**Robot vacuum and mop with self-emptying docking station**

**Who and why**
- For households in flats with hard floors, short carpets and pets, who want clean floors without emptying a dust bin after every run.

**Goals**
- Cleans in planned rows, also in the dark; returns by itself to charge and be emptied.
- Vacuums and wet-mops in one pass.
- Never drives down stairs.

**Targets for the robot**
- Passes under furniture with 105 mm of clearance; no more than 380 mm from side to side, brushes included.
- Crosses 15 mm door thresholds.
- 50 minutes at full suction from a new battery.
- At least 1.8 kPa of suction, 200 ml of dust and 200 ml of water.

**Targets for the dock**
- Stands against a wall: at most 420 mm wide, 190 mm deep and 240 mm high.
- Takes six full robot bins before anyone has to touch the dust.
- 230 V household socket, 680 W while emptying.

**Whole set**
- At most 6.5 kg.
- The user changes brushes, roller, filter, cloth and battery with no more than a screwdriver.
- IEC 60335-1 and 60335-2-2, with EU rules on EMC and batteries.

**Volume and cost**
- 100,000 sets a year.
- Shop price €350, so at most €110 ex works, packed.

**Who makes it**
- Our appliance factory has plastics and rubber moulding, presses, machining, die casting, sheet-metal work, finishing, board assembly and final lines. Regular suppliers cover motors, cells, optics, springs, extrusions, textiles, castings and prototypes.

**Design reasoning**

**What the floor asks for**

I allow 2.9 kg for the robot and 0.35 kg for dust and water, so 32 N stands on the floor. Carpet and roller may drag with 6 N. Shared by two wheels of 34 mm radius, that is 3 × 0.034 = 0.10 N·m each.

The threshold is harder. A wheel that meets a 15 mm edge has its load 28 mm behind that edge. With half the robot on it, it needs 16 × 0.028 = 0.45 N·m. That sets the peak torque, and it means the wheels must follow the floor while the nose is up. With fixed wheels, a robot resting on its caster 119 mm ahead and its tail about 150 mm behind would hold its wheels some 8 mm off the floor.

**Seeing in the dark under 105 mm**

A camera in the deck would save height but needs light. Bumping about by gyro is cheapest but gives no planned rows. I take a turning laser ranger. The deck lies at 74 mm and the turret cap ends at 93 mm. The beam leaves at 79 mm, between deck and cap, and the cap's three posts each hide about 12 degrees of it. A small motor turns the head by a round belt, and the bought ranger passes power and data through a rotary coupler. Two pockets in the dock's front lie at beam height, so the robot can find it. Three infrared beams guide the last stretch.

**A gearbox that is also the suspension**

Each wheel hangs on a trailing arm, and the arm is the gearbox. Three spur stages (12:46, 12:46, 12:44) give 53.9:1, and their centre distances add up to 57.2 mm. The motor lies on the pivot, so its leads hardly move. The arm drops 28 degrees, or 27 mm at the wheel.

The 4 W motor gives 6.4 mN·m at 6,000 rpm. Through the gears at about 75 % that is 0.26 N·m, against a rated 0.15 and the 0.10 needed. The peak is 0.7 N·m, which puts 0.7 / 0.0176 = 40 N on the last mesh. At 5 mm of face, module 0.8 and a form factor of 0.3, the tooth root sees 33 MPa. Moist nylon 6 yields near 45 MPa, so a cool stall passes; heat and fatigue are to be tested, and may call for a wider face. The output's bearing reaches into the wheel and ends about 2 mm from the wheel's middle plane, so the shaft is barely bent.

A long tension spring pulls with 10.8 N (0.28 N/mm × 38.7 mm) on a 28 mm lever. That presses the tyre down with 5.3 N when the arm is up and 3.5 N when it is right down.

The main roller uses the same size of motor, the same pinion and the same first gear, at 8.9:1 for 1,200 rpm. Those two gears are therefore made 300,000 times a year, which helps the €110. In every mesh nylon runs on acetal. The gear cases are glass-filled nylon, because they carry pins, pivots and stops.

**Dust, water and balance**

The roller's frame floats 5.7 mm up and 1 mm down. Its passage to the bin must follow, and a sliding joint there would leak and catch hair, so a soft TPU bellows with one thin fold joins them. The dust room is about 148 × 74 × 23 mm, or 250 ml. Air leaves upward through mesh, sponge and a pleated filter to the blower. A 50 mm impeller at 21,600 rpm has a rim speed of 57 m/s, which should give about 2.1 kPa.

The water lies round the dust room. A small pump wets a passive cloth; turning mops would need two more drives. Magnets hold the mop plate, and pegs take its drag.

Bin, tank and mop sit behind the axle. The battery therefore goes into the nose, and a 94 g steel plate lies 120 mm ahead of the axle. That plate is worth 0.11 N·m, or 3.5 mm of the loaded robot's centre of mass. I expect the centre about 4 mm ahead of the axle when full, and about 1 mm with the mop on. That is thin.

The pack is four cells, 14.4 V × 3.2 Ah = 46 Wh. At 3 A the robot draws 43 W, so it runs 64 minutes. Cells of 2.6 Ah would give 52 minutes new and fall below 50 as soon as they age.

**Edges, knocks and stairs**

Side brushes sweep the corners and reach 8 mm past the body's sides. The bumper moves 4 mm and breaks a light barrier at half travel; its two springs then push with 3.7 N. One cliff sensor looks down 28 mm ahead of the caster's roller, one 84 mm ahead of each wheel's axle, and one 73 mm behind it. At 0.3 m/s, 28 mm leaves 93 ms to stop.

**A dock without a ramp**

A ramp that carries the wheels would reach 160 mm under the robot, which breaks the 190 mm depth. So the robot backs up to an upright face, where a soft mouth meets the bin's rear port and two sprung leaves meet its charging contacts. The price is that a wet mop rests on the owner's floor. The buyer must still be asked whether a mat under it will do.

A bagless cyclone would make the user handle loose dust, so I use a 2-litre fleece bag, good for eight bins. With this bag, the suction motor underneath would make the dock about 245 mm high. Beside the bag it stays at 215 mm. If the duct blocks, 20 kPa over 208 × 97 mm pulls the lid down with 400 N. Eight ribs under the 3 mm lid keep its stress near 20 MPa.

The suction motor is double-insulated, and the slots before it are 2.8 mm wide against fingers. The relay's coil is fed through a bag switch, so the motor can't run without a bag.

**Making 100,000**

Nearly every housing is injection-moulded: ABS for the robot, flame-retardant ABS round the mains, polycarbonate for windows and the lidar's base. Walls are mostly 2 to 3 mm with 0.6 degrees of draft, and steel shuts on steel at 3.5 degrees. The roller's core has one section over 144 mm, so it is sawn from an extruded profile. Contacts and counterweight are stamped; foams and rubber strips are die-cut. The wheel gear-case cover is symmetrical, so one mould serves both sides.

Motors, blower, ranger, pump, pack, filter and bag are bought. Thread-forming screws of 2.2 and 2.9 mm hold most joints without inserts.

**Wires and assembly**

Wheel modules, roller unit, lidar, bin and upper shell are built aside. The chassis takes sensors, drives, blower, duct and main board from above. The shell's sensors and lidar plug into its own small board, so only a 14-core loom and the charging lead join the halves, with slack to lift the shell 70 mm. Bumper, caster, battery and brushes follow. Leads that would do harm if swapped have plugs of their own.

**Check against the brief**

- Height under furniture: met, 93 of 105 mm.
- Width: met, 336 of 380 mm from side to side over the bristles.
- 15 mm threshold: not shown yet. The bumper's strip hangs at 14.5 mm, so the edge meets its slope first and may trip the bumper; it must be raised above 15 mm. On a sharp edge torque suffices, and ramps beside the caster lift the nose, but on a plain tyre a wheel that meets the edge from rest would need a friction of about 1.5. Rubber on a smooth sill seldom reaches 1, and two staggered rows of blocks would leave the edge hardly a gap to catch in. So the tread has 24 bars right across, 2 mm high and 4.7 mm apart. The edge enters a gap until it is √(32² − 19²) = 25.8 mm ahead of the axle, and the next bar comes down √(34² − 19²) = 28.2 mm ahead. That bar stands 2.4 mm over the edge and presses straight down, so friction has only the drag to beat, 6 / 32 = 0.2, or 6 / 10 = 0.6 while the nose is up and little but the springs loads the wheels. An edge rounded by more than 2 mm gives it less hold. It has to be tried on a 15 mm sill, and may cost some noise on hard floors.
- Running time: 64 minutes by calculation against 50; to be tested.
- Suction: about 2.1 kPa expected; to be tested.
- Dust: met, 250 ml against 200. Water: about 240 ml, to be confirmed by filling.
- Dock size: met, 372 × 169 × 215 mm of 420 × 190 × 240, with the mouth's lip.
- Six bins: met, eight by volume.
- Mopping in the same pass: drawn so, to be tested. The cloth can't lift off carpet; whether taking it off by hand is enough is open with the buyer.
- 230 V: met. 680 W: met by the suction motor alone, missed by at least 24 × 0.9 = 22 W if the robot charges meanwhile; the control board must pause that.
- Mass: met, 5.6 of 6.5 kg estimated for the set.
- User service: met. The roller's guard unsnaps, the filter lifts out and the cloth peels off. Each side brush has one screw, and the battery cover two.
- Rows in the dark, docking and stairs: to be tested. With cliff sensors only ahead of the wheels, the robot could back only over floor that it has just crossed, and slipping wheels or a shove can upset that memory. So two of the five look down behind the wheels, from the chassis' rim on each side of the bin; the right-hand one lies partly under the exhaust duct.
- IEC 60335-1 and 60335-2-2, EMC and battery rules: to be tested.
- €110: not costed; parts, moulds, labour and packing for 100,000 a year must be priced before release. Brushed motors, shared gears, a passive mop and screws without inserts serve it.

The nose is lightly loaded when bin and tank are full: the centre of mass must be worked out from weighed parts, and the steel plate thickened if it falls short. One trade-off remains: at 1 A a flat pack needs over three hours to charge.

design.py (build123d, millimetres) builds the pieces and their assembly, and ends with product, the parts list, where each made piece names the folder of its shop programs. Its other words: bodies: what moves as one, the first standing still; joins: how the copies of a body hold; joints: a tree, each at 0 in the pose drawn; stops: copies that meet at the end of a range; couples: gears, screws, belts and cables; followers: pushed along until they touch; springs: their two ends; cables: drawn only; order: each copy with the way it comes from, and how far; show: about six seconds of the product at work; bends: pressed aside as the other moves; limbs: a latch, tab or flap that bends as part of its piece; yearly: how many are made in a year; spec: the ratings, loads, sizes and flows of such a product; drives: what moves each axis; tools: tool points with their payload. Part 1 of 5:

FILE: design.py
"""Lidar vacuuming and mopping robot, standing at its self-emptying dock. The robot's nose points to -y, its left side to +x."""

import math

from build123d import *


# ---- Moulding and fastening
DRAFT = 0.6  # degrees on every face along a pull
SHUT_OFF = 3.5  # degrees, where steel shuts on steel
VESTIGE = 0.6  # more room where the stub of a gate passes
WALL = 2.5
CORNER, SMALL_CORNER, RIB_CORNER = WALL / 2, 1, 0.6  # inside radii: half the wall where walls meet, a quarter at the roots of ribs
ROOM_R = 2  # in the upright corners of a moulded room, at its mouth
PLAY = 0.3  # between mouldings that run on each other
PILOT, CLEAR, BOSS = 2.3, 3.2, 6.6  # for 2.9 mm thread-forming screws
SMALL_PILOT, SMALL_CLEAR, SMALL_BOSS = 1.7, 2.4, 5  # for 2.2 mm thread-forming screws
PCB = 1.6
SIDES = (1, -1)  # left, right

# ---- Robot: outside
BODY_R, TOP_Z, RIM_Z = 160, 74, 73.5
PLATE_R, PLATE_T = 148, 2
DECK_TOP = TOP_Z - PLATE_T
DECK_Z = DECK_TOP - WALL
SKIRT_Z = 19  # lower edge of the side wall
SEAM_Y, SEAM_GAP = 8, 5  # the side wall ends here, and the bumper this much before it
LIDAR_Y, COLLAR_R, DISH_Z = -42, 53, 70.5
CAP_R, CAP_Z, CAP_TOP, POST_R, POST_W = 40, 84, 93, 36.6, 7.6
BUTTON_Y, BUTTON_L, BUTTON_W = -108, 34, 13
BUTTON_ROOT = -31
LAMP_Y, LAMP_D = -126, 4
VENT_Y, VENT_Z, VENT_D, VENT_PITCH, VENT_ROWS, VENT_COLUMNS = 35, 33, 3.2, 5, 7, 8
BUMP = 4  # the bumper's travel
BAND_Z, BAND_TOP, BAND_T, BAND_ARC = 39, 63, 1.5, 173
BAND_SET = 2.4  # the window lies this deep at the nose, and runs out flush at its ends
BEAD_Z, BEAD_R, BUMPER_Z, STRIP_Z, STRIP_TOP = 35, 161.7, 20, 14.5, 16.7
BROW_Z = 68.6  # underside of the ledge that carries the bumper

# ---- Robot: chassis
FLOOR_Z, FLOOR_TOP, FLOOR_R = 10, 12, 136
LEDGE_Z, NOSE_R = 17, 150  # the raised rim, under which the bumper's strip runs
PILLARS = [(s * x, y) for x, y in ((148, 24), (78, -119), (122, 88)) for s in SIDES] + [(40, -8)]  # the first two locate the shell
PILLAR_TOP = 60
PACK_Y, PACK_L, PACK_W, PACK_H = -81, 137, 38, 19.6  # four 18650 cells, two by two
HATCH_X, HATCH_W, HATCH_SCREWS = 81, 46, [(s * 75.5, -68) for s in SIDES]
PACK_PLUG, PACK_PLUG_EAR, PACK_PLUG_H = (-8, -76), 11, 5.8  # the contact block on the battery well's roof
BOARD_Y, BOARD_Z, BOARD_L, BOARD_W, BOARD_CORNER = -100, 44, 140, 64, 23
BOARD_HOLES = [(s * x, y) for x, y in ((64, 26), (27, -27)) for s in SIDES]
KEY_Y, KEY_Z, KEY_L, KEY_W, KEY_HOLES = -117, 62, 66, 34, [(s * 20, -2) for s in SIDES]  # button board
SPEAKER, SPEAKER_D = (12, -34), 36
CLIFFS = [(0, -147, 180), (115.5, -84.5, -126), (-115.5, -84.5, -54), (132, 73, -61), (-132, 73, -119)]  # x, y, way of the ear: 28 ahead of the caster, 84 ahead of each wheel, and 73 behind it
CLIFF_EYE, NOSE_TAB_R = (15, 6), 152.8
SENSOR_EAR, SENSOR_EAR_Z, EAR_T = 13.5, 6, 1.6
LOOKOUTS, LOOKOUT_Z = [(0, -147, 0), (-143, -38, -90)], 48  # obstacle and wall sensor
BUMPER_SPRING_X, BUMPER_SPRING_Y, BUMPER_SPRING_Z, BUMPER_SPRING_L = 24, -138, 30, 20
BARRIER_X, BARRIER_Y, BARRIER_Z, BARRIER_EAR = 44, -142, 25, 9  # the bumper's flag cuts the beam at half travel
SKID_X, SKID_Z = 17.4, 4  # ramps that lift the nose onto an 18 mm step
STRIP_R, STRIP_ANGLES, GUIDE_X, GUIDE_Y = 154.6, (14, 44, 62, 84), 146, -22
CONTACT_X, CONTACT_W, CONTACT_T, CONTACT_Y, CONTACT_Z, CONTACT_TAIL = 22, 18, 0.4, 159.9, 64.2, 13
CONTACT_SCREW_Y, CHARGE_WIRE_X, HOMING_WIRE_X, FORK = 150.5, 28, -15, (-50, -62)
WIRE_GUIDES = [(x, y, slot) for y in (84, 124) for x, slot in ((CHARGE_WIRE_X, 1.4), (-CHARGE_WIRE_X, 1.4), (HOMING_WIRE_X, 2.8))] + [(*FORK, 5.6)]
HOMING_Y, HOMING_Z, HOMING_X, HOMING_EAR_Z = 153, 66.2, 6.3, 65.4  # the twin receiver that steers the robot backward into the dock

# ---- Gears: module, teeth of the pinion, teeth of the wheel
SHIFT, BACKLASH = 0.3, 0.15  # in modules
STAGE_1, STAGE_2, STAGE_3 = (0.5, 12, 46), (0.7, 12, 46), (0.8, 12, 44)  # 53.9 : 1 to each wheel
IDLER_TEETH = 28  # the roller's gear has as many: 8.9 : 1
STEP_1, STEP_2, STEP_3 = (m * (a + b) / 2 for m, a, b in (STAGE_1, STAGE_2, STAGE_3))
CASE_T, CASE_H, GEAR_PIN, PIN_L, PIN_FOOT = 2, 14, 2, 16, 0.8  # the pins stand in blind holes of case and cover
PIN_BOSS, PIN_SEAT = 4.6, 5  # the bosses that hold them upright
MOTOR_D, MOTOR_L, MOTOR_HOLES = 24.4, 30.8, [(0, s * 8.5) for s in SIDES]  # size 370 can motor
ENCODER_PLUG = 7.4  # from the motor's axis

# ---- Drive wheels
WHEEL_R, WHEEL_W, TRACK, HUB_R, TREADS = 34, 15, 221, 29, 24
ARM = STEP_1 + STEP_2 + STEP_3
AXLE_Z, CASE_X, DROP = WHEEL_R, 119.5, 28  # the arm drops by DROP degrees
WHEEL_CASE = [(0, 0, 15.1), (STEP_1 + STEP_2, 0, 19.5), (ARM, 0, 21)]
WHEEL_EARS = [(16, 19), (16, -19), (ARM + 22.8, 0)]
SLEEVE_D, TRUNNION_D, STOP_D, STOP_AT, SQUARE = 28, 8, 6, 24, 6.6
WELL_IN, WELL_OUT, WELL_Y, WELL_T = 96, 137.6, 37, 2.5
BRACKET_SCREWS = [(110, 42.5), (100.5, -76.8), (97.8, -34), (143, -8), (142.6, -45)]  # the first two bosses have spigots
BRACKET_PAD, SPIGOT_D, SPIGOT_H = 3.5, 4.8, 1.3
DROP_SWITCH, PADDLE_Z = (112, -38), 53  # the arm's paddle presses the switch in the last 4 mm of the wheel's drop
SWITCH_EAR, SWITCH_H, STROKE, OVERTRAVEL = 10, 8.2, 1.5, 0.6  # height when pressed by STROKE
SPRING_X, SPRING_UP, ANCHOR_Y, ANCHOR_Z, HOOK_D = 131, 28, 45, 57, 3

# ---- Caster
CASTER_Y, CASTER_R, CASTER_W, TRAIL, FORK_R, FORK_Z = -124, 9, 14, 5, 15, 20
STEM_D, SOCKET_Z, SOCKET_TOP = 5, 24, 36
WEIGHT_Y, WEIGHT_Z, WEIGHT_L, WEIGHT_W, WEIGHT_T, WEIGHT_R = -120, SOCKET_Z + 2, 140, 30, 3, 4  # the counterweight lies on the caster's socket
WEIGHT_SCREWS, WEIGHT_POST_HOLE, WEIGHT_SOCKET_HOLE = [(s * 46, WEIGHT_Y) for s in SIDES], 7.2, 12  # the main board's front posts locate it

# ---- Main roller
ROLLER_Y, ROLLER_R, ROLLER_L, HOOD_R, FLOAT, SAG = 23.5, 19, 144, 20.5, 7, 1.2  # the frame rests on the roller, and floats FLOAT degrees up and SAG down
IDLER_AT = STEP_1 + STAGE_2[0] * (STAGE_2[1] + IDLER_TEETH) / 2
REACH = IDLER_AT + STAGE_2[0] * IDLER_TEETH
SLOPE = math.degrees(math.asin((AXLE_Z - ROLLER_R) / REACH))
PIVOT_Y = ROLLER_Y - REACH * math.cos(math.radians(SLOPE))
ROLLER_CASE_X, PIVOT_D, FLOAT_AT, END_PLAY = 77.5, 6, 22, 0.6  # the play is at each end
FLOAT_Z = AXLE_Z - STOP_D / 2 - FLOAT_AT * math.sin(math.radians(FLOAT))
ROLLER_CASE = [(0, 0, 14), (STEP_1, 0, 14.8), (REACH, 0, 13.6)]
ROLLER_EARS = [(-6, 15), (30, 16.3), (REACH + 15.4, 0)]
MOUNT_R, MOUNT_ANGLES = 25.3, (90, 62)  # screws from the gear case into the frame
THROAT_X, THROAT_Z, THROAT_TOP, BELLOWS_T = 48.5, 14, 38, 0.9  # floated right up, the sill is still below that of the bin's inlet
BULKHEAD, BULKHEAD_T = 55, 1.6  # the wall that holds the neck of the bellows
FOLD_Y, FOLD_T, FOLD_IN, FOLD_OUT, FOLD_TOP = BULKHEAD - 4.8, 0.6, 6, 7, 4  # the bellows' fold is thin, and deepest at the sides, which the float shears
BELLOWS_LIP = 1.1  # its lip reaches so far past the bin's face
GUARD_Z, HOOD_Z, HOOKS = 3, 7, [(0, -1), (64, 1), (-64, 1)]
TUFT_PITCH = 5.1  # of the roller's bristles
GUARD_BARS = [s * 4.5 * TUFT_PITCH for s in SIDES]  # keep socks and cords out
CORE_BORE, CORE_FLAT, CORE_R, BLADE_T, DRIVE_SQUARE, BUSH = 11, 7.5, 12.5, 2, 6, 10

# ---- Side brushes
BRUSH_X, BRUSH_Y, BRUSH_TURN, BRUSH_R, TUFT_Z, TUFT_D = 93, -90, 42, 75, 6, 3  # the bristles reach 8 past the robot's side
BRUSH_EARS, BRUSH_EAR_Z, BRUSH_SQUARE = [(2, s * 14.5) for s in SIDES], 6, 4.5

# ---- Lidar
BASE_Z, BEARING_Z, ROTOR_Z, BELT_Z, BELT_D = 56, 59.5, 67, 63.2, 1.5
LIDAR_SCREWS = [(sx * 28, sy * 36) for sx in SIDES for sy in SIDES]
LIDAR_MOTOR, LIDAR_MOTOR_HOLES = (50, -10), [(0, s * 8) for s in SIDES]  # size 300 can motor
ROTOR_PITCH_R, PULLEY_PITCH_R, HEAD_R, HEAD_TOP, BEAM_Z = 30, 5, 31.5, 89, 79
HEAD_SCREWS, RANGER_SCREWS, EYE_X = [(s * 12, 19.5) for s in SIDES], [(s * 22.5, 4) for s in SIDES], 11

# ---- Blower and its duct
FAN, FAN_R, FAN_Z, FAN_TOP, FAN_EYE = (-49, -30), 28, 15, 45.5, 26
IMPELLER_D = 50  # 57 m/s at its rim, for 2.1 kPa
NOZZLE, NOZZLE_END, NOZZLE_Z = (10, FAN_R), -26.2, 12  # its sides, end and underside, from the blower's axis and foot
DUCT_Z, DUCT_TOP, DUCT_WALL, DUCT_T, DUCT_POSTS = 48.5, 66, 1.8, 1.6, [(-22, -7), (-84, -40), (-120, 73)]
INTAKE_X, EXHAUST_X = (-71, -35.3), -98.2  # the intake has 510 mm2, the exhaust 300 or more
MUFFLER_TURN, MUFFLER_W, MUFFLER_T, MUFFLER_Z, MUFFLER_R = 160, 40, 6, 31.2, 157.2  # behind the right-hand vents

# ---- Bin and tank
BAY_X, BAY_END, BAY_TOP, BIN_Y, BIN_X, BIN_R = 111, 108, 63.5, 57, 110.6, 159.6
BIN_Z, BIN_TOP, DUST_Z, DUST_X, DUST_Y = 14, 59, 20, 74, 134  # 250 ml of dust, 240 ml of water
INLET_X, INLET_Z, INLET_TOP, OUTLET_X, OUTLET_Z, OUTLET_TOP = 48, 23.5, 37, 45, 50, 57
PORT_X, PORT_Z, PORT_H, PORT_FLAP_Y, PORT_PEGS = 23, 30, 20, 137, [(s * 12, 36.3) for s in SIDES]
SIEVE_Z, FILTER_X, FILTER_Y, FILTER_W, FILTER_TOP = 43, 54, 97, 52, 55
CARTRIDGE_L, CARTRIDGE_W, CARTRIDGE_Z = 106, 50, SIEVE_Z + 4.5  # the pleated filter
FILTER_BAND, FILTER_BAND_H, FILTER_LEAD_IN = 2, 4, 0.8  # its foam band, which the frame's pocket squeezes
FLAP_Y, FLAP_Z, KEEPER_T, BIN_HINGE_Y, BIN_HINGE_Z = BIN_Y + 4.15, 40.3, 1.5, BIN_Y + 2.8, 60.6
LATCH_X, LATCH_Y, LATCH_END, LATCH_Z, LATCH_TRAVEL, HOOK_X, HOOK_Y, HOOK_T = 16, 141, 155.8, 45, 3, 11, 147.4, 5.7
LATCH_CATCH_Y, LATCH_CATCH_Z = HOOK_Y - 0.1, BAY_TOP + 0.3  # with the draft of both, the catch's lower edge just touches the hook
HOOK_WEDGE, HOOK_BRIDGE = 0.65, 2.5  # the lean of the hook's back above that edge, and the bar behind the hook
LATCH_SPRING_Y, FILL, FILL_D = 149, (-92, 80), 14
PUMP, PUMP_EARS, PUMP_PORTS, PUMP_Z = (92, 76.5), [(s * 10.5, -3) for s in SIDES], [(s * 3.2, -9) for s in SIDES], 27
PICKUP, DRIP, PLUG_X, PLUG_Z = (83, 91.5), (94, 91.5), 101.5, 40
LID_EDGE, LID_PIN = DUST_X + 1.3, 3.5
PARTITION, PUMP_COVER_SCREWS, WELD_DEPTH = (95, 97.4), [(89, 61.2), (101, 93.2)], 1.8
MOP_X, MOP_Y, MOP_R, MOP_Z, MAGNETS, MOP_PEGS = 118, 58, 152, 5, [(70, 68), (-70, 68), (0, 132)], [(s * 60, 112) for s in SIDES]

# ---- Dock, about its own middle
DOCK_Y, DOCK_W, DOCK_D, DOCK_H, DOCK_R = 245, 372, 160, 215, 40
BELT_LINE, PANEL_TOP, PANEL_T, PANEL_END, FOOT_H, DOCK_WALL = 184, 106, 2, -41, 3, 3
TOP_RIM, TRAY_Z, LID_SEAT, LID_T = 4.4, 212, 209.2, 3
LID_X, LID_R, TAB_W, NOTCH_Z = -60, 35, 40, 206
HINGE_X, HINGE_Z, HINGE_Y, EAR_W, TAIL_W, TAIL_L, LID_OPEN = -59, 208.5, 28, 22, 13, 14.5, 100
HINGE_PIN, HINGE_PIN_L, HINGE_PIN_OUT, BLOCK_L = 4, 30, 10, 20  # steel pins, pressed into the lid's ears
LID_MAGNET = (172.4, -30)  # keeps the lid down on its gasket
POCKET_X, POCKET_W, POCKET_Z, POCKET_H, POCKET_DEPTH = 44, 35, 87, 32, 7
ICON_X, ICON_Z, ICON_L, ICON_H, ICON_PITCH, ICON_D = -112, 201, 60, 15, 14.5, 8
GRILLE_Z, GRILLE_D, GRILLE_PITCH, GRILLE_RISE, GRILLE_COLUMNS, GRILLE_ROWS = 18, 3.2, 6.6, 6, 12, 15
CORD_X, CORD_Y, CORD_Z, CORD_HOLE = 128, 52, 36, (164, 61)
CORD_D, CLAMP_X, CLAMP_Z, CLAMP_SQUEEZE, CLAMP_T = 5.6, 140, 60, 0.8, 3.2  # the cord is clamped inside, at this height
CHAMBER, CHAMBER_Z, BAG_Z = (-46, 162, -63, 34), 78, 88  # 2.5 litres
CHAMBER_SCREWS = [(x, y) for x in (-34, 148) for y in (-50, 18)]
TURBINE_X, TURBINE_Y, TURBINE_Z, TURBINE_D, TURBINE_L, PORT_R = -53, -14.5, 128, 92, 100, 26.5
CUP_EARS = [(sx * 38, sy * 42.5) for sx in SIDES for sy in SIDES]
RISER_W, RISER_H, RISER_Y, RISER_TOP, RISER_START, RISER_END, HOLDER_X = 44, 22, 57, 150, -73.5, 37.8, 39
COVER, COVER_SCREWS = (31, 137, -64, 46), [(x, y) for x in (37, 131) for y in (-58, 42)]
CONTROL, CONTROL_L, CONTROL_W, SUPPLY, SUPPLY_L, SUPPLY_W, DOCK_BOARD_Z = (84, -28.5), 80, 56, (84, 19), 76, 32, 12
LAMP_BOARD_Y, LAMP_BOARD_Z, LAMP_BOARD_L, LAMP_BOARD_W, LAMP_HOLES = -60, 204, 60, 24, [(s * 25, 7) for s in SIDES]
BEACON_L, BEACON_W, BEACON_HOLES, BEACON_LAMPS = 32, 22, [(s * 12.5, -3) for s in SIDES], [(x, 5) for x in (-4.5, 0, 4.5)]
MASK_L, MASK_EAR, MASK_SCREWS, MASK_SPREAD = 24, 5.4, [(s * 5.5, -7) for s in SIDES], 13.6  # the mask's tunnels part the three beams
LEAF_X, LEAF_Y, LEAF_Z, LEAF_W, LEAF_T, LEAF_FACE = 70, -71, 65.8, 6, 0.5, 8
FEET = [(sx * 163, y) for sx in SIDES for y in (-52, 34)]
MOTOR_FILTER_W, MOTOR_FILTER_H = 54, 74
BAG_SWITCH, BAG_LEAD, COLLAR_W, COLLAR_H, COLLAR_Y = (0, 29.9), (-14, 29), 64, 80, 31


# ---------------------------------------------------------------- Sketches and features
def rect(x0, x1, y0, y1, radius=0):
    with BuildSketch() as sketch:
        with Locations(((x0 + x1) / 2, (y0 + y1) / 2)):
            if radius:
                RectangleRounded(abs(x1 - x0), abs(y1 - y0), radius)
            else:
                Rectangle(abs(x1 - x0), abs(y1 - y0))
    return sketch.sketch


def tiles(length, width, at=((0, 0),), radius=0):
    """Rectangles about the given middles."""
    return union(rect(x - length / 2, x + length / 2, y - width / 2, y + width / 2, radius) for x, y in at)


def discs(d, at=((0, 0),)):
    with BuildSketch() as sketch:
        with Locations(*at):
            Circle(d / 2)
    return sketch.sketch


def polygon(*corners):
    """A corner with a third number is rounded by it."""
    points = [c[:2] for c in corners]
    if sum(a[0] * b[1] - a[1] * b[0] for a, b in zip(points, points[1:] + points[:1])) < 0:
        points.reverse()
    with BuildSketch() as sketch:
        Polygon(*points, align=None)
        for x, y, radius in (c for c in corners if len(c) == 3):
            fillet(sketch.vertices().sort_by_distance((x, y, 0))[0], radius)
    return sketch.sketch


def hexagon(across):
    with BuildSketch() as sketch:
        RegularPolygon(across / 2, 6, major_radius=False)
    return sketch.sketch


def wrap(circles):
    """The edges of a taut band round circles (x, y, r), which are listed counter-clockwise."""
    ways = [math.atan2(b[1] - a[1], b[0] - a[0]) - math.acos((a[2] - b[2]) / math.dist(a[:2], b[:2])) for a, b in zip(circles, circles[1:] + circles[:1])]
    on = lambda c, way: (c[0] + c[2] * math.cos(way), c[1] + c[2] * math.sin(way))
    edges = []
    for k, (circle, after) in enumerate(zip(circles, circles[1:] + circles[:1])):
        middle = ways[k - 1] + (ways[k] - ways[k - 1]) % math.tau / 2
        edges += [Edge.make_three_point_arc(on(circle, ways[k - 1]), on(circle, middle), on(circle, ways[k])), Edge.make_line(on(circle, ways[k]), on(after, ways[k]))]
    return Wire(edges)


def hull(*circles):
    return Sketch([Face(wrap(list(circles)))])


def oval(a, b, width):
    return hull((*a, width / 2), (*b, width / 2))


def union(shapes):
    first, *rest = shapes
    return first + rest if rest else first


def eased(sketch, radius=ROOM_R):
    """The sketch with its sharp outer corners rounded."""
    def sharp(face):
        edges = face.outer_wire().order_edges()
        return [face.vertices().sort_by_distance(a @ 1)[0] for a, b in zip(edges, [*edges[1:], edges[0]]) if (a % 1).cross(b % 0).dot(face.normal_at()) > 0.5]
    return Sketch([face.fillet_2d(radius, sharp(face)) for face in sketch.faces()])


def both(sketch):
    """The sketch and its mirror image about the middle plane."""
    return sketch + sketch.mirror(Plane.YZ)


def polar(radius, degrees, about=(0, 0)):
    return (about[0] + radius * math.cos(math.radians(degrees)), about[1] + radius * math.sin(math.radians(degrees)))


def moved(points, by, turn=0):
    return [polar(math.hypot(x, y), math.degrees(math.atan2(y, x)) + turn, by) for x, y in points]


def taper(height):
    return height * math.tan(math.radians(DRAFT))


def prism(sketch, start, end, draft=DRAFT, axis="Z", corner=0):
    """Has the sketch's size at start and narrows toward end, whose rim is rounded by corner. Along X the sketch is (y, z), along Y it is (x, z)."""
    plane, sign = {"X": (Plane.YZ, 1), "Y": (Plane.XZ, -1), "Z": (Plane.XY, 1)}[axis]
    length, solids = sign * (end - start), []
    for face in sketch.faces():
        solid = Solid.extrude(face, (0, 0, length))
        if draft:
            flanks = [f for f in solid.faces() if f.bounding_box().size.Z > abs(length) / 2]
            solid = solid.draft(flanks, Plane((0, 0, 0), z_dir=(0, 0, length)), draft)
        if corner:
            solid = solid.fillet(corner, solid.edges().filter_by_position(Axis.Z, length - 0.01, length + 0.01))
        solids.append(solid.moved(plane.offset(sign * start).location))
    return Part(solids)


def rooted(sketch, start, end, floor=None, draft=DRAFT, corner=SMALL_CORNER):
    """An upright prism with a fillet round its root, where it rises from a floor at that height."""
    floor, way, solids = start if floor is None else floor, math.copysign(1, end - start), []
    slab = prism(tiles(800, 800), floor, start - way, 0).solid()
    for solid in prism(sketch, start, end, draft).solids():
        joined = (solid + slab).solid()
        root = joined.faces().filter_by(Plane.XY).filter_by_position(Axis.Z, floor - 0.01, floor + 0.01).sort_by(SortBy.AREA)[-1].inner_wires().edges()
        solids += (joined.fillet(corner, root) - slab).solids()
    return Part(solids)


def pad(sketch, start, end, draft=DRAFT, axis="Z", corner=0):
    add(prism(sketch, start, end, draft, axis, corner))


def pocket(sketch, start, end, draft=DRAFT, axis="Z", corner=0):
    add(prism(sketch, start, end, draft, axis, corner), mode=Mode.SUBTRACT)


def holes(d, at, start, end, axis="Z"):
    pocket(discs(d, at), start, end, 0, axis)


def round_body(profile, at=(0, 0), arc=360, start=0):
    """A profile of (radius, z) revolved about an upright axis."""
    return Solid.revolve(Plane.XZ * polygon(*profile).face(), arc, Axis.Z).moved(Location((*at, 0), start))


def turned(profile, at=(0, 0), mode=Mode.ADD):
    add(round_body(profile, at), mode=mode)


def screw_bosses(at, foot, top, small=False, floor=None):
    """Bosses from foot to top, with a pilot hole down to floor and a lead-in."""
    outside, pilot = (SMALL_BOSS, SMALL_PILOT) if small else (BOSS, PILOT)
    pad(discs(outside + taper(abs(top - foot)), at), foot, top)
    pilots(at, top, foot if floor is None else floor, pilot)


def pilots(at, mouth, floor, d=PILOT):
    way = math.copysign(0.3, floor - mouth)
    add([round_body([(0, mouth), (d / 2 + 0.3, mouth), (d / 2, mouth + way), (d / 2 - taper(abs(floor - mouth)), floor), (0, floor)], p) for p in at], mode=Mode.SUBTRACT)


def bores(d, at, mouth, floor, lead_in=0.3):
    """Straight holes for pins, with a lead-in."""
    add([round_body([(0, mouth), (d / 2 + lead_in, mouth), (d / 2, mouth + math.copysign(lead_in, floor - mouth)), (d / 2, floor), (0, floor)], p) for p in at], mode=Mode.SUBTRACT)


def teeth(module, count, shift, gap_first=False):
    """An involute gear of 20 degrees, with a tooth or a gap on +x."""
    angle = math.radians(20)
    pitch = module * count / 2
    base, tip, root = pitch * math.cos(angle), pitch + module * (1 + shift), pitch - module * (1.25 - shift)
    involute = lambda a: math.tan(a) - a
    half = lambda r: math.degrees((math.pi / 2 + 2 * shift * math.tan(angle) - BACKLASH / 2) / count + involute(angle) - involute(math.acos(min(base / r, 1))))
    foot = max(base, root)
    radii = [foot + (tip - foot) * (k / 4) ** 1.5 for k in range(5)]
    step, edges = 360 / count, []
    for k in range(count):
        at = (k + gap_first / 2) * step
        edges += [Edge.make_spline([Vector(polar(r, at + side * half(r))) for r in radii]) for side in SIDES]
        edges += [Edge.make_line(polar(root, at + side * half(foot)), polar(foot, at + side * half(foot))) for side in SIDES if root < foot]
        edges.append(Edge.make_three_point_arc(polar(tip, at - half(tip)), polar(tip, at), polar(tip, at + half(tip))))
        edges.append(Edge.make_three_point_arc(polar(root, at + half(foot)), polar(root, at + step / 2), polar(root, at + step - half(foot))))
    return Sketch([Face(Wire(edges))])


def band(points, width):
    """A band of even width whose middle line runs through the points; each inner point has its bend's middle radius as a third number."""
    path = Wire.make_polygon([p[:2] for p in points], close=False)
    for x, y, radius in points[1:-1]:
        path = path.fillet_2d(radius, [path.vertices().sort_by_distance((x, y, 0))[0]])
    beside = lambda edge, t, side: edge @ t + (edge % t).cross(Vector(0, 0, side * width / 2))
    edges = [Edge.make_line(beside(path, t, 1), beside(path, t, -1)) for t in (0, 1)]
    for edge in path.edges():
        for side in SIDES:
            a, m, b = (beside(edge, t, side) for t in (0, 0.5, 1))
            edges.append(Edge.make_line(a, b) if edge.geom_type == GeomType.LINE else Edge.make_three_point_arc(a, m, b))
    return Sketch([Face(Wire(edges))])


# ---------------------------------------------------------------- Robot: skin
LIDAR = (0, LIDAR_Y)
POST_ANGLES = (-90, 30, 150)
POSTS = [polar(POST_R, a) for a in POST_ANGLES]
STRIP_SCREWS = [polar(STRIP_R, s * a - 90) for a in STRIP_ANGLES for s in SIDES]
ANCHORS = [(s * SPRING_X, ANCHOR_Y) for s in SIDES]
CONTACT_SCREWS = [(s * CONTACT_X, CONTACT_SCREW_Y) for s in SIDES]
LOOKOUT_SCREWS = [polar(SENSOR_EAR, turn, (x, y)) for x, y, turn in LOOKOUTS]
VENTS = [(VENT_Y + (c + r % 2 / 2) * VENT_PITCH, VENT_Z + r * VENT_PITCH) for r in range(VENT_ROWS) for c in range(VENT_COLUMNS - r % 2)]


def button_outline(more=0):
    reach = (BUTTON_L - BUTTON_W) / 2
    return oval((-reach, BUTTON_Y), (reach, BUTTON_Y), BUTTON_W + 2 * more)


def vent_pins(side):
    return prism(discs(VENT_D, VENTS), side * (BODY_R + 2), side * (BODY_R - 24), 0, "X")


def bin_opening():
    return prism(rect(-BAY_X - 0.5, BAY_X + 0.5, 100, 200), SKIRT_Z - 1, BAY_TOP)


def rear_notches(out=4):
    """For the contacts' tails and the homing receiver's eyes."""
    notch = lambda x, width, top: prism(both(rect(x - width / 2, x + width / 2, CONTACT_Y - 6.4, CONTACT_Y + out)), BAY_TOP, top, SHUT_OFF)
    return [notch(CONTACT_X, CONTACT_W + 0.6, CONTACT_Z + 2 * CONTACT_T), notch(HOMING_X, 6, HOMING_Z + 2)]


PLATE_GATE = (0, 40)  # on the underside of the top plate


def make_upper_shell():
    with BuildPart() as shell:
        # Side wall and shoulder, behind the bumper
        turned([(BODY_R + 0.2, SKIRT_Z), (BODY_R - 0.6, RIM_Z, 4.5), (PLATE_R + 1, RIM_Z), (PLATE_R + 1, DECK_Z), (BODY_R - 2.9, DECK_Z, 1.5), (BODY_R - 2.2, SKIRT_Z)])
        pocket(rect(-170, 170, -170, SEAM_Y + 0.6), SKIRT_Z - 1, TOP_Z)
        add(bin_opening(), mode=Mode.SUBTRACT)
        # Deck, with the rim round the top plate and the ledge that carries the bumper
        turned([(0, DECK_Z), (PLATE_R + 3, DECK_Z), (PLATE_R + 4, BROW_Z), (156, BROW_Z), (156, 70.8), (PLATE_R + 2.6, 70.8), (PLATE_R + 2.5, RIM_Z), (PLATE_R + 0.3, RIM_Z), (PLATE_R + 0.3, DECK_TOP), (0, DECK_TOP)])
        # Dished collar of the turret
        holes(2 * COLLAR_R - 4, [LIDAR], DECK_Z, DECK_TOP)
        turned([(HEAD_R + 2, DISH_Z - 2), (43, DISH_Z - 2), (46, DECK_Z), (COLLAR_R - 0.2, DECK_Z), (COLLAR_R - 0.2, TOP_Z - 0.2), (COLLAR_R - 3.5, TOP_Z - 0.2), (COLLAR_R - 4.5, DECK_TOP), (CAP_R + 2, DISH_Z), (HEAD_R + 2, DISH_Z)], LIDAR)
        holes(SMALL_CLEAR, moved(POSTS, LIDAR), DISH_Z - 2, DISH_Z)
        # Bosses for the chassis, lidar, button board and sensors
        screw_bosses(PILLARS, DECK_Z, PILLAR_TOP)
        screw_bosses(moved(LIDAR_SCREWS, LIDAR), DECK_Z, BASE_Z + 2, small=True, floor=DECK_Z - 1)
        screw_bosses(moved(KEY_HOLES, (0, KEY_Y)), DECK_Z, KEY_Z + PCB, small=True)
        screw_bosses(LOOKOUT_SCREWS, DECK_Z, LOOKOUT_Z + SENSOR_EAR_Z + EAR_T, small=True)
        pad(discs(BOSS, ANCHORS), DECK_Z, DECK_Z - 3)
        pilots(ANCHORS, DECK_Z - 3, DECK_Z, HOOK_D + 0.25)
        # Button window, seat of its springy arm, lamp hole
        pocket(rect(BUTTON_ROOT, BUTTON_L / 2 + 4, BUTTON_Y - BUTTON_W / 2 - 0.5, BUTTON_Y + BUTTON_W / 2 + 0.5, 2), DECK_TOP, DECK_Z, 0)
        pocket(rect(BUTTON_ROOT - 6.2, 0, BUTTON_Y - 4.2, BUTTON_Y + 4.2), DECK_TOP, DECK_TOP - 1, 0)
        pocket(tiles(0.4 + 2 * VESTIGE, 5.2, [(BUTTON_ROOT - 6, BUTTON_Y)]), DECK_TOP, DECK_TOP - 1.3)  # room for the button's gate
        holes(LAMP_D + 3, [(0, LAMP_Y)], DECK_Z, DECK_TOP)
        pocket(discs(8, [PLATE_GATE]), DECK_TOP, DECK_TOP - VESTIGE, 15)  # room for the top plate's gate
        # Catch of the bin's latch, and ribs that keep the bin down
        pad(rect(-HOOK_X - 1, HOOK_X + 1, LATCH_CATCH_Y, LATCH_CATCH_Y + 2), DECK_Z, LATCH_CATCH_Z)
        pad(both(rect(104, 105.6, BIN_Y + 4, 112)), DECK_Z, BIN_TOP + 2 + PLAY)
        # Flats and bosses for the charging contacts, the boss of the homing receiver, and forks that keep their wires off the bin and the lidar
        pad(both(rect(CONTACT_X - 12, CONTACT_X + 12, CONTACT_Y - 4.4, CONTACT_Y)), BAY_TOP, DECK_Z + 0.6)
        screw_bosses(CONTACT_SCREWS, DECK_Z, CONTACT_Z + CONTACT_T, small=True, floor=CONTACT_Z + 7)
        screw_bosses([(0, HOMING_Y)], DECK_Z, HOMING_EAR_Z + EAR_T, small=True, floor=HOMING_EAR_Z + 7)
        pad(tiles(1.4, 8, [(x + s * (slot + 1.4) / 2, y) for x, y, slot in WIRE_GUIDES for s in SIDES]), DECK_Z, BAY_TOP + 1)
        add(rear_notches(), mode=Mode.SUBTRACT)
        add([vent_pins(side) for side in SIDES], mode=Mode.SUBTRACT)
    return shell.part


def make_top_plate():
    with BuildPart() as plate:
        turned([(0, 0), (PLATE_R, 0), (PLATE_R, PLATE_T - 0.5), (PLATE_R - 0.5, PLATE_T), (0, PLATE_T)])
        pocket(discs(2 * COLLAR_R, [LIDAR]) + button_outline(PLAY) + discs(LAMP_D, [(0, LAMP_Y)]), 0, PLATE_T, 0)
    return plate.part


def make_turret_cap():
    with BuildPart() as cap:
        turned([(0, CAP_TOP), (CAP_R - 1, CAP_TOP), (CAP_R - 0.1, CAP_TOP - 0.8), (CAP_R, CAP_Z), (CAP_R - 1.9, CAP_Z), (CAP_R - 2, CAP_TOP - 2, SMALL_CORNER), (0, CAP_TOP - 2)])
        spread = math.degrees((POST_W - SMALL_BOSS) / 2 / POST_R)
        pad(union(oval(*(polar(POST_R, a + s * spread) for s in SIDES), SMALL_BOSS + 0.2) for a in POST_ANGLES), CAP_TOP - 2, DISH_Z)
        pilots(POSTS, DISH_Z, DISH_Z + 12, SMALL_PILOT)
    return cap.part


def make_button():
    with BuildPart() as button:
        pad(button_outline(), DECK_TOP - 1, TOP_Z + 0.2, 2)
        pocket(button_outline(-1.4), DECK_TOP - 1, TOP_Z - 1.2, 2)
        arm, lip = (rect(x0, x1, BUTTON_Y - half, BUTTON_Y + half) for x0, x1, half in ((BUTTON_ROOT - 6, 1.4 - BUTTON_L / 2, 4), (BUTTON_L / 2 - 1.2, BUTTON_L / 2 + 2.5, 2.5)))
        pad(arm + lip, DECK_TOP - 1, DECK_TOP, 0)  # springy arm, and a lip under the top plate
        pad(discs(2.8, [(0, BUTTON_Y)]), TOP_Z - 1.2, KEY_Z + PCB + 5.5)  # stem, 0.4 clear of the switch
    return button.part


def make_lamp_lens():
    with BuildPart() as lens:
        turned([(0, -4), (1.9, -4), (2, -1.2), (3, -1.2), (3, 0), (LAMP_D / 2 - 0.05, 0), (LAMP_D / 2 - 0.05, PLATE_T - 0.3), (LAMP_D / 2 - 0.35, PLATE_T), (0, PLATE_T)])
    return lens.part


def bumper_face(z):
    """The radius of the bumper's face, between bead and shoulder."""
    return BODY_R - 0.6 * (z - BAND_Z) / (RIM_Z - BAND_Z)


def nose_arc(profile, arc, back=0):
    """A profile of (radius, z) swept round the nose, about an axis that lies so far behind the robot's."""
    return round_body(profile, (0, back), arc, -90 - arc / 2)


def band_body(gap=0, proud=0):
    """The window band, or with proud its recess; the edges are bevelled for the slide."""
    low, high, deep = BAND_Z + gap, BAND_TOP - gap, BAND_T - gap / 3
    return nose_arc([(bumper_face(low) - deep, low + 0.4), (bumper_face(low) + proud, low - proud / 4), (bumper_face(high) + proud, high + proud / 4), (bumper_face(high) - deep, high - 0.4)], BAND_ARC - gap, BAND_SET)


def lookout_pins():
    """Openings behind the window band, for the obstacle sensor and the wall sensor."""
    eye = LOOKOUT_Z + 4.5
    return prism(tiles(18, 10, [(0, eye)], 2), -BODY_R - 3, -BODY_R + 7, 2, "Y"), prism(tiles(16, 10, [(LOOKOUTS[1][1] + BUMP / 2, eye)], 2), -BODY_R - 3, -BODY_R + 11, 2, "X")


def make_bumper():
    with BuildPart() as bumper:
        turned([(BODY_R - 0.1, BUMPER_Z), (bumper_face(BEAD_Z), BEAD_Z), (bumper_face(RIM_Z), RIM_Z, 3.8), (PLATE_R + 3, RIM_Z), (PLATE_R + 3, 71.5), (156.2, 71), (157, 70.2), (157.7, BUMPER_Z)])
        end = SEAM_Y - SEAM_GAP + BUMP
        pocket(rect(-170, 170, end, 170), BUMPER_Z - 1, TOP_Z, -DRAFT)
        # Rubbing bead, which ends with the window
        add(nose_arc([(BODY_R - 1, BEAD_Z - 4), (BEAD_R - 0.1, BEAD_Z - 1.5), (BEAD_R, BEAD_Z), (BEAD_R - 0.1, BEAD_Z + 1.8), (BODY_R - 1, BEAD_Z + 4.4)], BAND_ARC + 2))
        # Window recess; the wall follows it inward, and its ends open out for the mould
        low, high = BAND_Z - 1.8, BAND_TOP + 1.8
        backing = nose_arc([(bumper_face(low) - 2 * BAND_T, low + 0.6), (BODY_R + 3, low), (BODY_R + 3, high), (bumper_face(high) - 2 * BAND_T, high - 0.6)], BAND_ARC + 3, BAND_SET)
        add(backing & prism(discs(2 * BODY_R - 2), low, high, 0))
        pocket(polygon((-157.8, BUMPER_Z + 6), (157.8, BUMPER_Z + 6), (157.15, 70.2), (156.3, 71), (-156.3, 71), (-157.15, 70.2)), end + 1, -3, 1, "Y")
        add([band_body(proud=BAND_SET + 0.6), *lookout_pins()], mode=Mode.SUBTRACT)
        # Bosses for the strip
        pad(union(oval(p, (p[0] * 1.012, p[1] * 1.012), SMALL_BOSS) for p in STRIP_SCREWS), BUMPER_Z + 6, BUMPER_Z)
        pilots(STRIP_SCREWS, BUMPER_Z, BUMPER_Z + 6, SMALL_PILOT)
        # Spring seats with their pegs, and flags for the light barriers
        seats, seat_y = [(s * BUMPER_SPRING_X, BUMPER_SPRING_Z) for s in SIDES], BUMPER_SPRING_Y - BUMPER_SPRING_L + BUMP
        pad(discs(7, seats), seat_y - 2.6, seat_y, 1, "Y")
        pad(discs(4, seats), seat_y, seat_y + 9, 3, "Y")
        pad(both(tiles(1.6, 5, [(BARRIER_X, BARRIER_Z + 6.5)])), -152, BARRIER_Y + BUMP / 2, DRAFT, "Y")
    return bumper.part


def make_bumper_window():
    with BuildPart() as window:
        add(band_body(gap=0.15))
    return window.part


def make_bumper_strip():
    with BuildPart() as strip:
        turned([(141.5, STRIP_Z), (154, STRIP_Z), (BODY_R, BUMPER_Z - 0.9), (BODY_R, BUMPER_Z - 0.3), (157.9, BUMPER_Z - 0.3), (153.2, STRIP_TOP), (141.5, STRIP_TOP)])
        pocket(rect(-170, 170, SEAM_Y - SEAM_GAP + BUMP, 170) + rect(-WELL_OUT - 1, WELL_OUT + 1, -60, 20), BUMPER_Z, STRIP_Z - 1)
        # Notches under the cliff sensors
        pocket(union(Pos(x, y + BUMP / 2 * bool(x)) * Rot(0, 0, turn) * tiles(CLIFF_EYE[0] + 6, 16, [(0, -3.6 if x > 0 else 3.6 if x else -4.6)], 2) for x, y, turn in CLIFFS[:3]), STRIP_TOP, STRIP_Z, 0)
        # Screw pads, and slots for the chassis' guide pegs
        pad(discs(7.2, STRIP_SCREWS), STRIP_TOP, BUMPER_Z)
        pocket(discs(4.6, STRIP_SCREWS), STRIP_Z, BUMPER_Z - 2)
        holes(SMALL_CLEAR, STRIP_SCREWS, STRIP_Z, BUMPER_Z)
        pocket(both(oval((GUIDE_X, GUIDE_Y + 0.2), (GUIDE_X, GUIDE_Y + BUMP - 0.2), 4.4)), STRIP_Z, STRIP_TOP, 0)
    return strip.part


CONTACT_PATH = [(-CONTACT_TAIL, 0), (CONTACT_T / 2, 0, 1.5 * CONTACT_T), (CONTACT_T / 2, 5.6)]  # its face lies on the shell's flat, and its tail is screwed under the deck


def make_charging_contact():
    with BuildPart() as contact:
        pad(band(CONTACT_PATH, CONTACT_T), -CONTACT_W / 2, CONTACT_W / 2, 0, "X")
        holes(SMALL_CLEAR, [(0, CONTACT_SCREW_Y - CONTACT_Y)], -1, 1)
    return contact.part


# ---------------------------------------------------------------- Dock: skin
ICONS = [(ICON_X + (k - 1.5) * ICON_PITCH, ICON_Z) for k in range(4)]
POCKETS = [(s * POCKET_X, POCKET_Z) for s in SIDES]
GRILLE = [((c - (GRILLE_COLUMNS - 1) / 2) * GRILLE_PITCH, GRILLE_Z + r * GRILLE_RISE) for r in range(GRILLE_ROWS) for c in range(GRILLE_COLUMNS) if r not in (0, GRILLE_ROWS - 1) or c not in (0, GRILLE_COLUMNS - 1)]
DOCK_FLOOR = FOOT_H + DOCK_WALL
HOLDER_SCREWS = [(s * HOLDER_X, RISER_TOP) for s in SIDES]
CLAMP_SCREWS, CLAMP_TOP = [(CLAMP_X, CORD_HOLE[1] + s * 6.6) for s in SIDES], CLAMP_Z + (CORD_D - CLAMP_SQUEEZE) / 2
BLOCK_SCREWS = [(0, 4.5), (0, BLOCK_L - 4)]
HINGE_SCREWS = [(HINGE_X, s * (HINGE_Y + y)) for s in SIDES for _, y in BLOCK_SCREWS]
TROUGH_X, TROUGH_Y, TROUGH_Z = HINGE_X - 7.8, 59, HINGE_Z - 8.5
(TAIL_TIP,) = moved([(CHAMBER[0] - WALL + taper(TAIL_L - 2) - HINGE_X, -TAIL_L)], (HINGE_X, HINGE_Z), -LID_OPEN)  # the open lid stands with this against the bag chamber


def dock_outline(z, inset=0):
    """The dock's plan at a height; it is widest at the seam under the top band."""
    less = inset + taper(abs(BELT_LINE - z))
    return tiles(DOCK_W - 2 * less, DOCK_D - 2 * less, radius=DOCK_R - less)


def dock_front(z):
    return -DOCK_D / 2 + taper(abs(BELT_LINE - z))


def lid_outline(more=0):
    edge = TOP_RIM + 1.2 - more
    return rect(LID_X - more, DOCK_W / 2 - edge, edge - DOCK_D / 2, DOCK_D / 2 - edge, LID_R + more)


def chamber_outline(more=0):
    x0, x1, y0, y1 = CHAMBER
    return polygon((x0 - more, y0 - more, 8 + more), (x1 + more, y0 - more, 8 + more), (x1 + more, y1 + more, 3 + more), (x0 - more, y1 + more, 3 + more))


def front_seams(low, high):
    """The two fine upright seams where the front meets the corners."""
    lean = Vector(0, dock_front(high) - dock_front(low), high - low)
    return [Solid.extrude(Pos(s * (DOCK_W / 2 - DOCK_R - 1), dock_front(low), low) * polygon((-1.2, -0.3), (1.2, -0.3), (0, 0.3)).face(), lean) for s in SIDES]


def grille_pins():
    return prism(discs(GRILLE_D, GRILLE), DOCK_W / 2 + 1, DOCK_W / 2 - 6, 1, "X")


def front_opening():
    return prism(rect(-LEAF_X - 8, LEAF_X + 8, 14, PANEL_TOP - 1.2, 4), -DOCK_D / 2 - 1, -DOCK_D / 2 + 8, 1, "Y")


def make_dock_housing():
    with BuildPart() as housing:
        # Tub, stepped in where the front panel lies
        behind = rect(-200, 200, PANEL_END + 0.3, 100)
        pad(dock_outline(BELT_LINE), BELT_LINE, PANEL_TOP)
        pad(dock_outline(PANEL_TOP, PANEL_T), PANEL_TOP, FOOT_H)
        add(prism(dock_outline(PANEL_TOP), PANEL_TOP, FOOT_H) & prism(behind, PANEL_TOP, FOOT_H, 0.1))
        pad(dock_outline(BELT_LINE, 1.4), BELT_LINE, BELT_LINE + 2.5, 0)  # lip that locates the top band
        step = PANEL_TOP + DOCK_WALL
        pocket(dock_outline(BELT_LINE, DOCK_WALL), BELT_LINE + 2.5, step)
        pocket(dock_outline(step, DOCK_WALL + PANEL_T - 0.4), step, DOCK_FLOOR, corner=DOCK_WALL / 2)
        pocket(dock_outline(step, DOCK_WALL) & rect(-200, 200, PANEL_END + 2, 100), step, DOCK_FLOOR, corner=DOCK_WALL / 2)
        # Recess for the cord
        add(prism(rect(CORD_X - DOCK_WALL, 220, CORD_Y - DOCK_WALL, 120, 8), DOCK_FLOOR - 1, CORD_Z + DOCK_WALL) & prism(dock_outline(BELT_LINE, 1), BELT_LINE, FOOT_H))
        pocket(rect(CORD_X, 220, CORD_Y, 120, 6), FOOT_H, CORD_Z)
        holes(11, [CORD_HOLE], CORD_Z, CORD_Z + DOCK_WALL)
        # Saddle of the cord clamp, between two bosses
        pad(discs(BOSS + 0.5, CLAMP_SCREWS), CORD_Z + DOCK_WALL, CLAMP_TOP)
        pad(tiles(2.8, 8, [(CLAMP_X, CORD_HOLE[1])]), CORD_Z + DOCK_WALL, CLAMP_TOP - CORD_D + CLAMP_SQUEEZE)
        pilots(CLAMP_SCREWS, CLAMP_TOP, CLAMP_TOP - 12)
        # Seat of the bottom cover
        x0, x1, y0, y1 = COVER
        pad(rect(x0 - 2.4, x1 + 2.4, y0 - 2.4, y1 + 2.4, 6), DOCK_FLOOR, DOCK_FLOOR + WALL, 0)
        pocket(rect(x0, x1, y0, y1, 4), FOOT_H, FOOT_H + WALL, 0)
        pocket(rect(x0 + 11, x1 - 11, y0 + 5, y1 - 7, 4), FOOT_H + WALL, DOCK_FLOOR + WALL, 0)
        screw_bosses(COVER_SCREWS, DOCK_FLOOR + WALL, DOCK_FLOOR + 10, floor=FOOT_H + WALL)
        # Cored pillars under the bag chamber
        pad(discs(13, CHAMBER_SCREWS), DOCK_FLOOR, CHAMBER_Z)
        pocket(discs(9, CHAMBER_SCREWS), FOOT_H, CHAMBER_Z - 2)
        holes(CLEAR, CHAMBER_SCREWS, CHAMBER_Z - 2, CHAMBER_Z)
        # Floor ribs, two of which carry the duct
        pad(union([tiles(1.6, 120, [(x, 0) for x in (-140, -105, -70)]), tiles(RISER_W + 4, 1.6, [(0, -45), (0, 10)])]), DOCK_FLOOR, PORT_Z - RISER_H / 2 - 2.3)
        add([grille_pins(), front_opening(), *front_seams(PANEL_TOP, BELT_LINE)], mode=Mode.SUBTRACT)
    return housing.part


BEACON_Z = HOMING_Z - BEACON_LAMPS[0][1]
MASK_Y = dock_front(BEACON_Z) + PANEL_T + 0.2


def make_front_panel():
    with BuildPart() as panel:
        low, high = FOOT_H + 0.3, PANEL_TOP - 0.4
        pad(dock_outline(high), high, low)
        pocket(dock_outline(high, PANEL_T - 0.05), high, low)
        pocket(rect(-200, 200, PANEL_END - 0.3, 100), high, low, 0)
        # Two pockets at the height of the lidar's beam, by which the robot finds the dock
        face = dock_front(POCKET_Z)
        pad(tiles(POCKET_W + 3.2, POCKET_H + 3, POCKETS, 2.5), face + 1, face + POCKET_DEPTH + PANEL_T, 1, "Y")
        pocket(tiles(POCKET_W, POCKET_H, POCKETS, 1), face - 1, face + POCKET_DEPTH, 2, "Y")
        # Mouth, windows and bosses of the contacts, bosses of the beacon; collars keep a finger from overbending the contacts
        windows = [(s * CONTACT_X, LEAF_Z) for s in SIDES]
        pad(tiles(LEAF_FACE + 6, LEAF_W + 4.2, windows, 1.5), face + 1, face - 3.5, 1, "Y")
        pocket(tiles(LEAF_FACE + 3, LEAF_W + 1.4, windows), face + 4, face - 4, 1, "Y")
        pocket(tiles(RISER_W, RISER_H, [(0, PORT_Z)], 3), face - 1, face + 4, 0, "Y")
        for at, top in (([(s * LEAF_X, LEAF_Z) for s in SIDES], LEAF_Y), (moved(MASK_SCREWS, (0, BEACON_Z)), MASK_Y + MASK_EAR)):
            pad(discs(SMALL_BOSS, at), face + 1, top, 1, "Y")
            holes(SMALL_PILOT, at, face + 1.2, top, "Y")
    return panel.part


def icon_pins():
    face = dock_front(ICON_Z)
    return prism(tiles(ICON_L + 0.4, ICON_H + 0.4, [(ICON_X, ICON_Z)], 1.2), face - 2, face + 1.2, 1, "Y") + prism(discs(ICON_D + 0.3, ICONS) + discs(3, [(ICON_X, ICON_Z)]), face, face + 4, 0, "Y")  # the small hole clears the panel's gate

def tail_slots():
    """Room under the tray for the tails of the lid's ears; the halves of the mould shut on its sides."""
    across = lambda x1: union(rect(TROUGH_X - 3, x1, s * (HINGE_Y - EAR_W - 1.1), s * (HINGE_Y - EAR_W + TAIL_W + 1.1)) for s in SIDES)
    return prism(across(HINGE_X + 8), TROUGH_Z - 3, LID_SEAT - WALL, SHUT_OFF) + prism(across(HINGE_X + 0.6), TROUGH_Z - 3, TRAY_Z - WALL, SHUT_OFF)


def make_dock_top():
    with BuildPart() as top:
        # Band, rim and tray
        pad(dock_outline(BELT_LINE), BELT_LINE, DOCK_H)
        fillet(top.edges().group_by(Axis.Z)[-1], 1.5)
        chamfer(top.edges().group_by(Axis.Z)[0], 0.3)
        pocket(dock_outline(BELT_LINE, 2.4), BELT_LINE, LID_SEAT - WALL, corner=SMALL_CORNER)
        pocket(dock_outline(BELT_LINE, 2.4) & rect(-200, LID_X - WALL + taper(TRAY_Z - BELT_LINE), -100, 100), BELT_LINE, TRAY_Z - WALL, corner=SMALL_CORNER)
        pocket(dock_outline(BELT_LINE, 1.25), BELT_LINE, BELT_LINE + 2.8, 0)
        pocket(dock_outline(DOCK_H, TOP_RIM), DOCK_H, TRAY_Z, 5)
        # Seat of the lid and finger notch
        trough = rect(TROUGH_X, HINGE_X + 5, -TROUGH_Y, TROUGH_Y)
        pad(rect(DOCK_W / 2 - 11, DOCK_W / 2 - 1.5, -TAB_W / 2 - 3, TAB_W / 2 + 3), LID_SEAT - WALL, NOTCH_Z - WALL)
        pad(rect(TROUGH_X - 2, HINGE_X + 7, -TROUGH_Y - 2, TROUGH_Y + 2, 2), TRAY_Z - WALL, TROUGH_Z - 2)
        pocket(lid_outline(0.6), TRAY_Z, LID_SEAT, 0, corner=RIB_CORNER)
        pocket(rect(DOCK_W / 2 - 8.5, 200, -TAB_W / 2 - 1, TAB_W / 2 + 1, 2), DOCK_H, NOTCH_Z, 3)
        # Bag chamber
        pad(chamber_outline(WALL), LID_SEAT - WALL, CHAMBER_Z, corner=CORNER + WALL)
        add(rooted(chamber_outline(WALL), LID_SEAT - WALL, LID_SEAT - 2 * WALL, corner=CORNER))
        pocket(chamber_outline(), LID_SEAT, CHAMBER_Z + WALL, corner=CORNER)
        add(rooted(discs(BOSS, CHAMBER_SCREWS) + tiles(1.6, 70, [(x, -18) for x in (22, 60, 110)]), CHAMBER_Z + WALL, BAG_Z, corner=RIB_CORNER))  # the bag lies on these
        pilots(CHAMBER_SCREWS, CHAMBER_Z, BAG_Z - 1.5)
        # Its inlet from the duct, with pads for the screws of the bag holder
        roof = LID_SEAT - WALL
        pad(both(rect(HOLDER_X - 4.5, HOLDER_X + 4.5, CHAMBER[3] + 0.2, RISER_END + taper(roof - RISER_TOP - 7))), roof, RISER_TOP - 5)
        pocket(tiles(RISER_W, RISER_H, [(0, RISER_TOP)], 3) + discs(CLEAR, HOLDER_SCREWS), RISER_END, CHAMBER[3] - 2, 0, "Y")
        # Its barred port to the turbine, with the bosses of the motor cup
        ears = moved(CUP_EARS, (TURBINE_Y, TURBINE_Z))
        pad(discs(6, [ear for ear in ears if ear[1] < TURBINE_Z]), CHAMBER[0] - 0.4, CUP_X, 1, "X")
        pad(union(rect(CUP_X - taper(roof - z - 5), CHAMBER[0] - 0.2, y - 3.4, y + 3.4) for y, z in ears if z > TURBINE_Z), roof, max(z for _, z in ears) - 3.5)
        holes(PILOT, ears, CUP_X, CHAMBER[0] - 0.4, "X")
        pocket(turbine_port(), CHAMBER[0] - 4, CHAMBER[0] + 2, 0, "X")
        # Ribs that pinch the motor filter before the port, and the seat of the lid's magnet
        pad(tiles(6, 3, [(CHAMBER[0] + 2.2, TURBINE_Y + s * (MOTOR_FILTER_W / 2 + 0.3)) for s in SIDES]), CHAMBER_Z + WALL, CHAMBER_Z + WALL + MOTOR_FILTER_H)
        pad(discs(11.4, [LID_MAGNET]), roof, LID_SEAT - 5)
        holes(8.1, [LID_MAGNET], LID_SEAT, LID_SEAT - 3)
        # Hinge trough
        pocket(trough, TRAY_Z, TROUGH_Z + 5)
        pocket(trough & rect(HINGE_X - 5, 0, -100, 100), TRAY_Z, TROUGH_Z)
        add(tail_slots(), mode=Mode.SUBTRACT)
        holes(SMALL_CLEAR, HINGE_SCREWS, TROUGH_Z - 2, TROUGH_Z)
        # Stand of the bag switch, hole for its lead, bosses of the lamp board
        stand = [(BAG_SWITCH[0] + SWITCH_EAR, BAG_SWITCH[1])]
        pad(discs(7.6, stand), CHAMBER_Z + WALL, BAG_SWITCH_Z - EAR_T)
        pocket(discs(4, stand), CHAMBER_Z, BAG_SWITCH_Z - 9)
        pilots(stand, BAG_SWITCH_Z - EAR_T, BAG_SWITCH_Z - 9, SMALL_PILOT)
        holes(2.2, [BAG_LEAD], CHAMBER_Z, CHAMBER_Z + WALL)
        screw_bosses(moved(LAMP_HOLES, (ICON_X, LAMP_BOARD_Y)), TRAY_Z - WALL, LAMP_BOARD_Z, small=True, floor=TRAY_Z - 1.6)
        add([icon_pins(), *front_seams(BELT_LINE, DOCK_H)], mode=Mode.SUBTRACT)
    return top.part


CUP_X = TURBINE_X - 3  # the motor cup's flange
BAG_SWITCH_Z = RISER_TOP - COLLAR_H / 2 - SWITCH_H  # the upper face of the bag switch's ear


def turbine_port():
    """Slots of 2.8 mm, which let no test finger through."""
    pitch, rise = 4.4, 7
    columns = [((k - 4.5) * pitch, math.sqrt(PORT_R**2 - (abs(k - 4.5) * pitch + 1.4) ** 2)) for k in range(10)]
    return Pos(TURBINE_Y, TURBINE_Z) * (union(rect(x - 1.4, x + 1.4, -high, high) for x, high in columns) - tiles(2 * PORT_R, 1.6, [(0, s * rise) for s in SIDES]))


def ear_slabs(width=EAR_W):
    inner = HINGE_Y - EAR_W
    return prism(union(rect(-100, 0, s * inner, s * (inner + width)) for s in SIDES), DOCK_H - LID_T, TAIL_TIP[1] - 1, SHUT_OFF)


def hinge_bore(side):
    return prism(discs(HINGE_PIN - 0.08, [(HINGE_X, HINGE_Z)]), side * (HINGE_Y + HINGE_PIN_OUT - HINGE_PIN_L), side * HINGE_Y, 0, "Y")


def make_dock_lid():
    with BuildPart() as lid:
        under = DOCK_H - LID_T
        pad(lid_outline() + rect(DOCK_W / 2 - 12, DOCK_W / 2 - 0.4, -TAB_W / 2, TAB_W / 2, 3), under, DOCK_H, 0)
        chamfer(lid.edges().group_by(Axis.Z)[-1], 0.5)
        # Skirt, ribs against the suction, the magnet's boss, and hinge ears with their tails
        pad((lid_outline(-0.4) - lid_outline(-1.9)) & rect(LID_X + 22, 200, -100, 100), under, LID_SEAT, 0)
        pad(tiles(1.5, 90, [(x, TURBINE_Y) for x in range(-29, 150, 25)]), under, LID_SEAT - 2.5)
        pad(discs(10.4, [LID_MAGNET]), under, LID_SEAT)
        holes(8.1, [LID_MAGNET], LID_SEAT, LID_SEAT + 3)
        ear = moved([(-3.4, 3.4), (LID_X - HINGE_X, 3.4), (LID_X - HINGE_X, 4), (7.4, 4), (7, 1.2), (4.4, 1), (4, -2), (1.6, -4.2), (-2, -4.2)], (HINGE_X, HINGE_Z))
        behind, tail = moved([(-4.2, -2.1), (-4, 1.6)], (HINGE_X, HINGE_Z)), [TAIL_TIP, *moved([(-15, -3.5), (-7, 0.2)], (HINGE_X, HINGE_Z))]
        add([prism(polygon(*ear, *back), -40, 40, 0, "Y") & ear_slabs(width) for back, width in ((behind, EAR_W), (tail, TAIL_W))])
        add([hinge_bore(side) for side in SIDES], mode=Mode.SUBTRACT)
    return lid.part


def make_hinge_block():
    with BuildPart() as block:
        seat, r = TROUGH_Z - HINGE_Z, HINGE_PIN / 2 + 1.15
        pad(rect(-4.8, 4.8, PLAY, BLOCK_L, 0.5), seat, seat + 2.6)  # its foot fills the trough
        add(prism(hull((0, 0, r), (0, seat, r + 0.2)), 0, BLOCK_L, 0, "Y") & prism(rect(-4, 4, PLAY + 0.03, HINGE_PIN_OUT + 2), seat + 2.6, r + 1))
        pad(discs(SMALL_BOSS, BLOCK_SCREWS[1:]), seat + 2.6, -2.2)
        holes(HINGE_PIN + 0.2, [(0, 0)], 0, HINGE_PIN_OUT + 0.4, "Y")
        pocket(rect(-1.4, 1.4, 7.2, HINGE_PIN_OUT + 0.4), seat, -3.6, 1)
        pilots(BLOCK_SCREWS, seat, -3.4, SMALL_PILOT)
    return block.part


def make_icon_panel():
    with BuildPart() as panel:
        pad(tiles(ICON_L, ICON_H, radius=1) - discs(ICON_D + 0.1, moved(ICONS, (-ICON_X, -ICON_Z))), 0, 1.2, 0)
    return panel.part


def make_light_guide():
    with BuildPart() as guide:
        pad(tiles(ICON_L - 4, ICON_D + 3, radius=2), -1.4, 0, 0)
        pad(discs(ICON_D - PLAY, moved(ICONS, (-ICON_X, -ICON_Z))), 0, 2.5, 1)  # with play for the pitch of two mouldings
        pocket(discs(ICON_D - 3, moved(ICONS, (-ICON_X, -ICON_Z))), -1.4, 1, 3)
    return guide.part


# ---------------------------------------------------------------- Robot: chassis
BRUSH_TURNS = {s: -90 - s * BRUSH_TURN for s in SIDES}  # the way from each brush to its motor
BRUSH_SCREWS = [p for s in SIDES for p in moved(BRUSH_EARS, (s * BRUSH_X, BRUSH_Y), BRUSH_TURNS[s])]
CLIFF_SCREWS = [polar(SENSOR_EAR, turn, (x, y)) for x, y, turn in CLIFFS]
BARRIER_SCREWS = [(s * (BARRIER_X - BARRIER_EAR), BARRIER_Y) for s in SIDES]
MODULE_SCREWS = [(s * x, y) for s in SIDES for x, y in BRACKET_SCREWS]
ANCHOR_FOOT = DECK_Z - 0.2 - 20  # the pin stands between chassis and shell
PACK_ROOF = FLOOR_TOP + PACK_H + 0.6
SOCKET_SCREW = (PLUG_X, BIN_Y - 10)
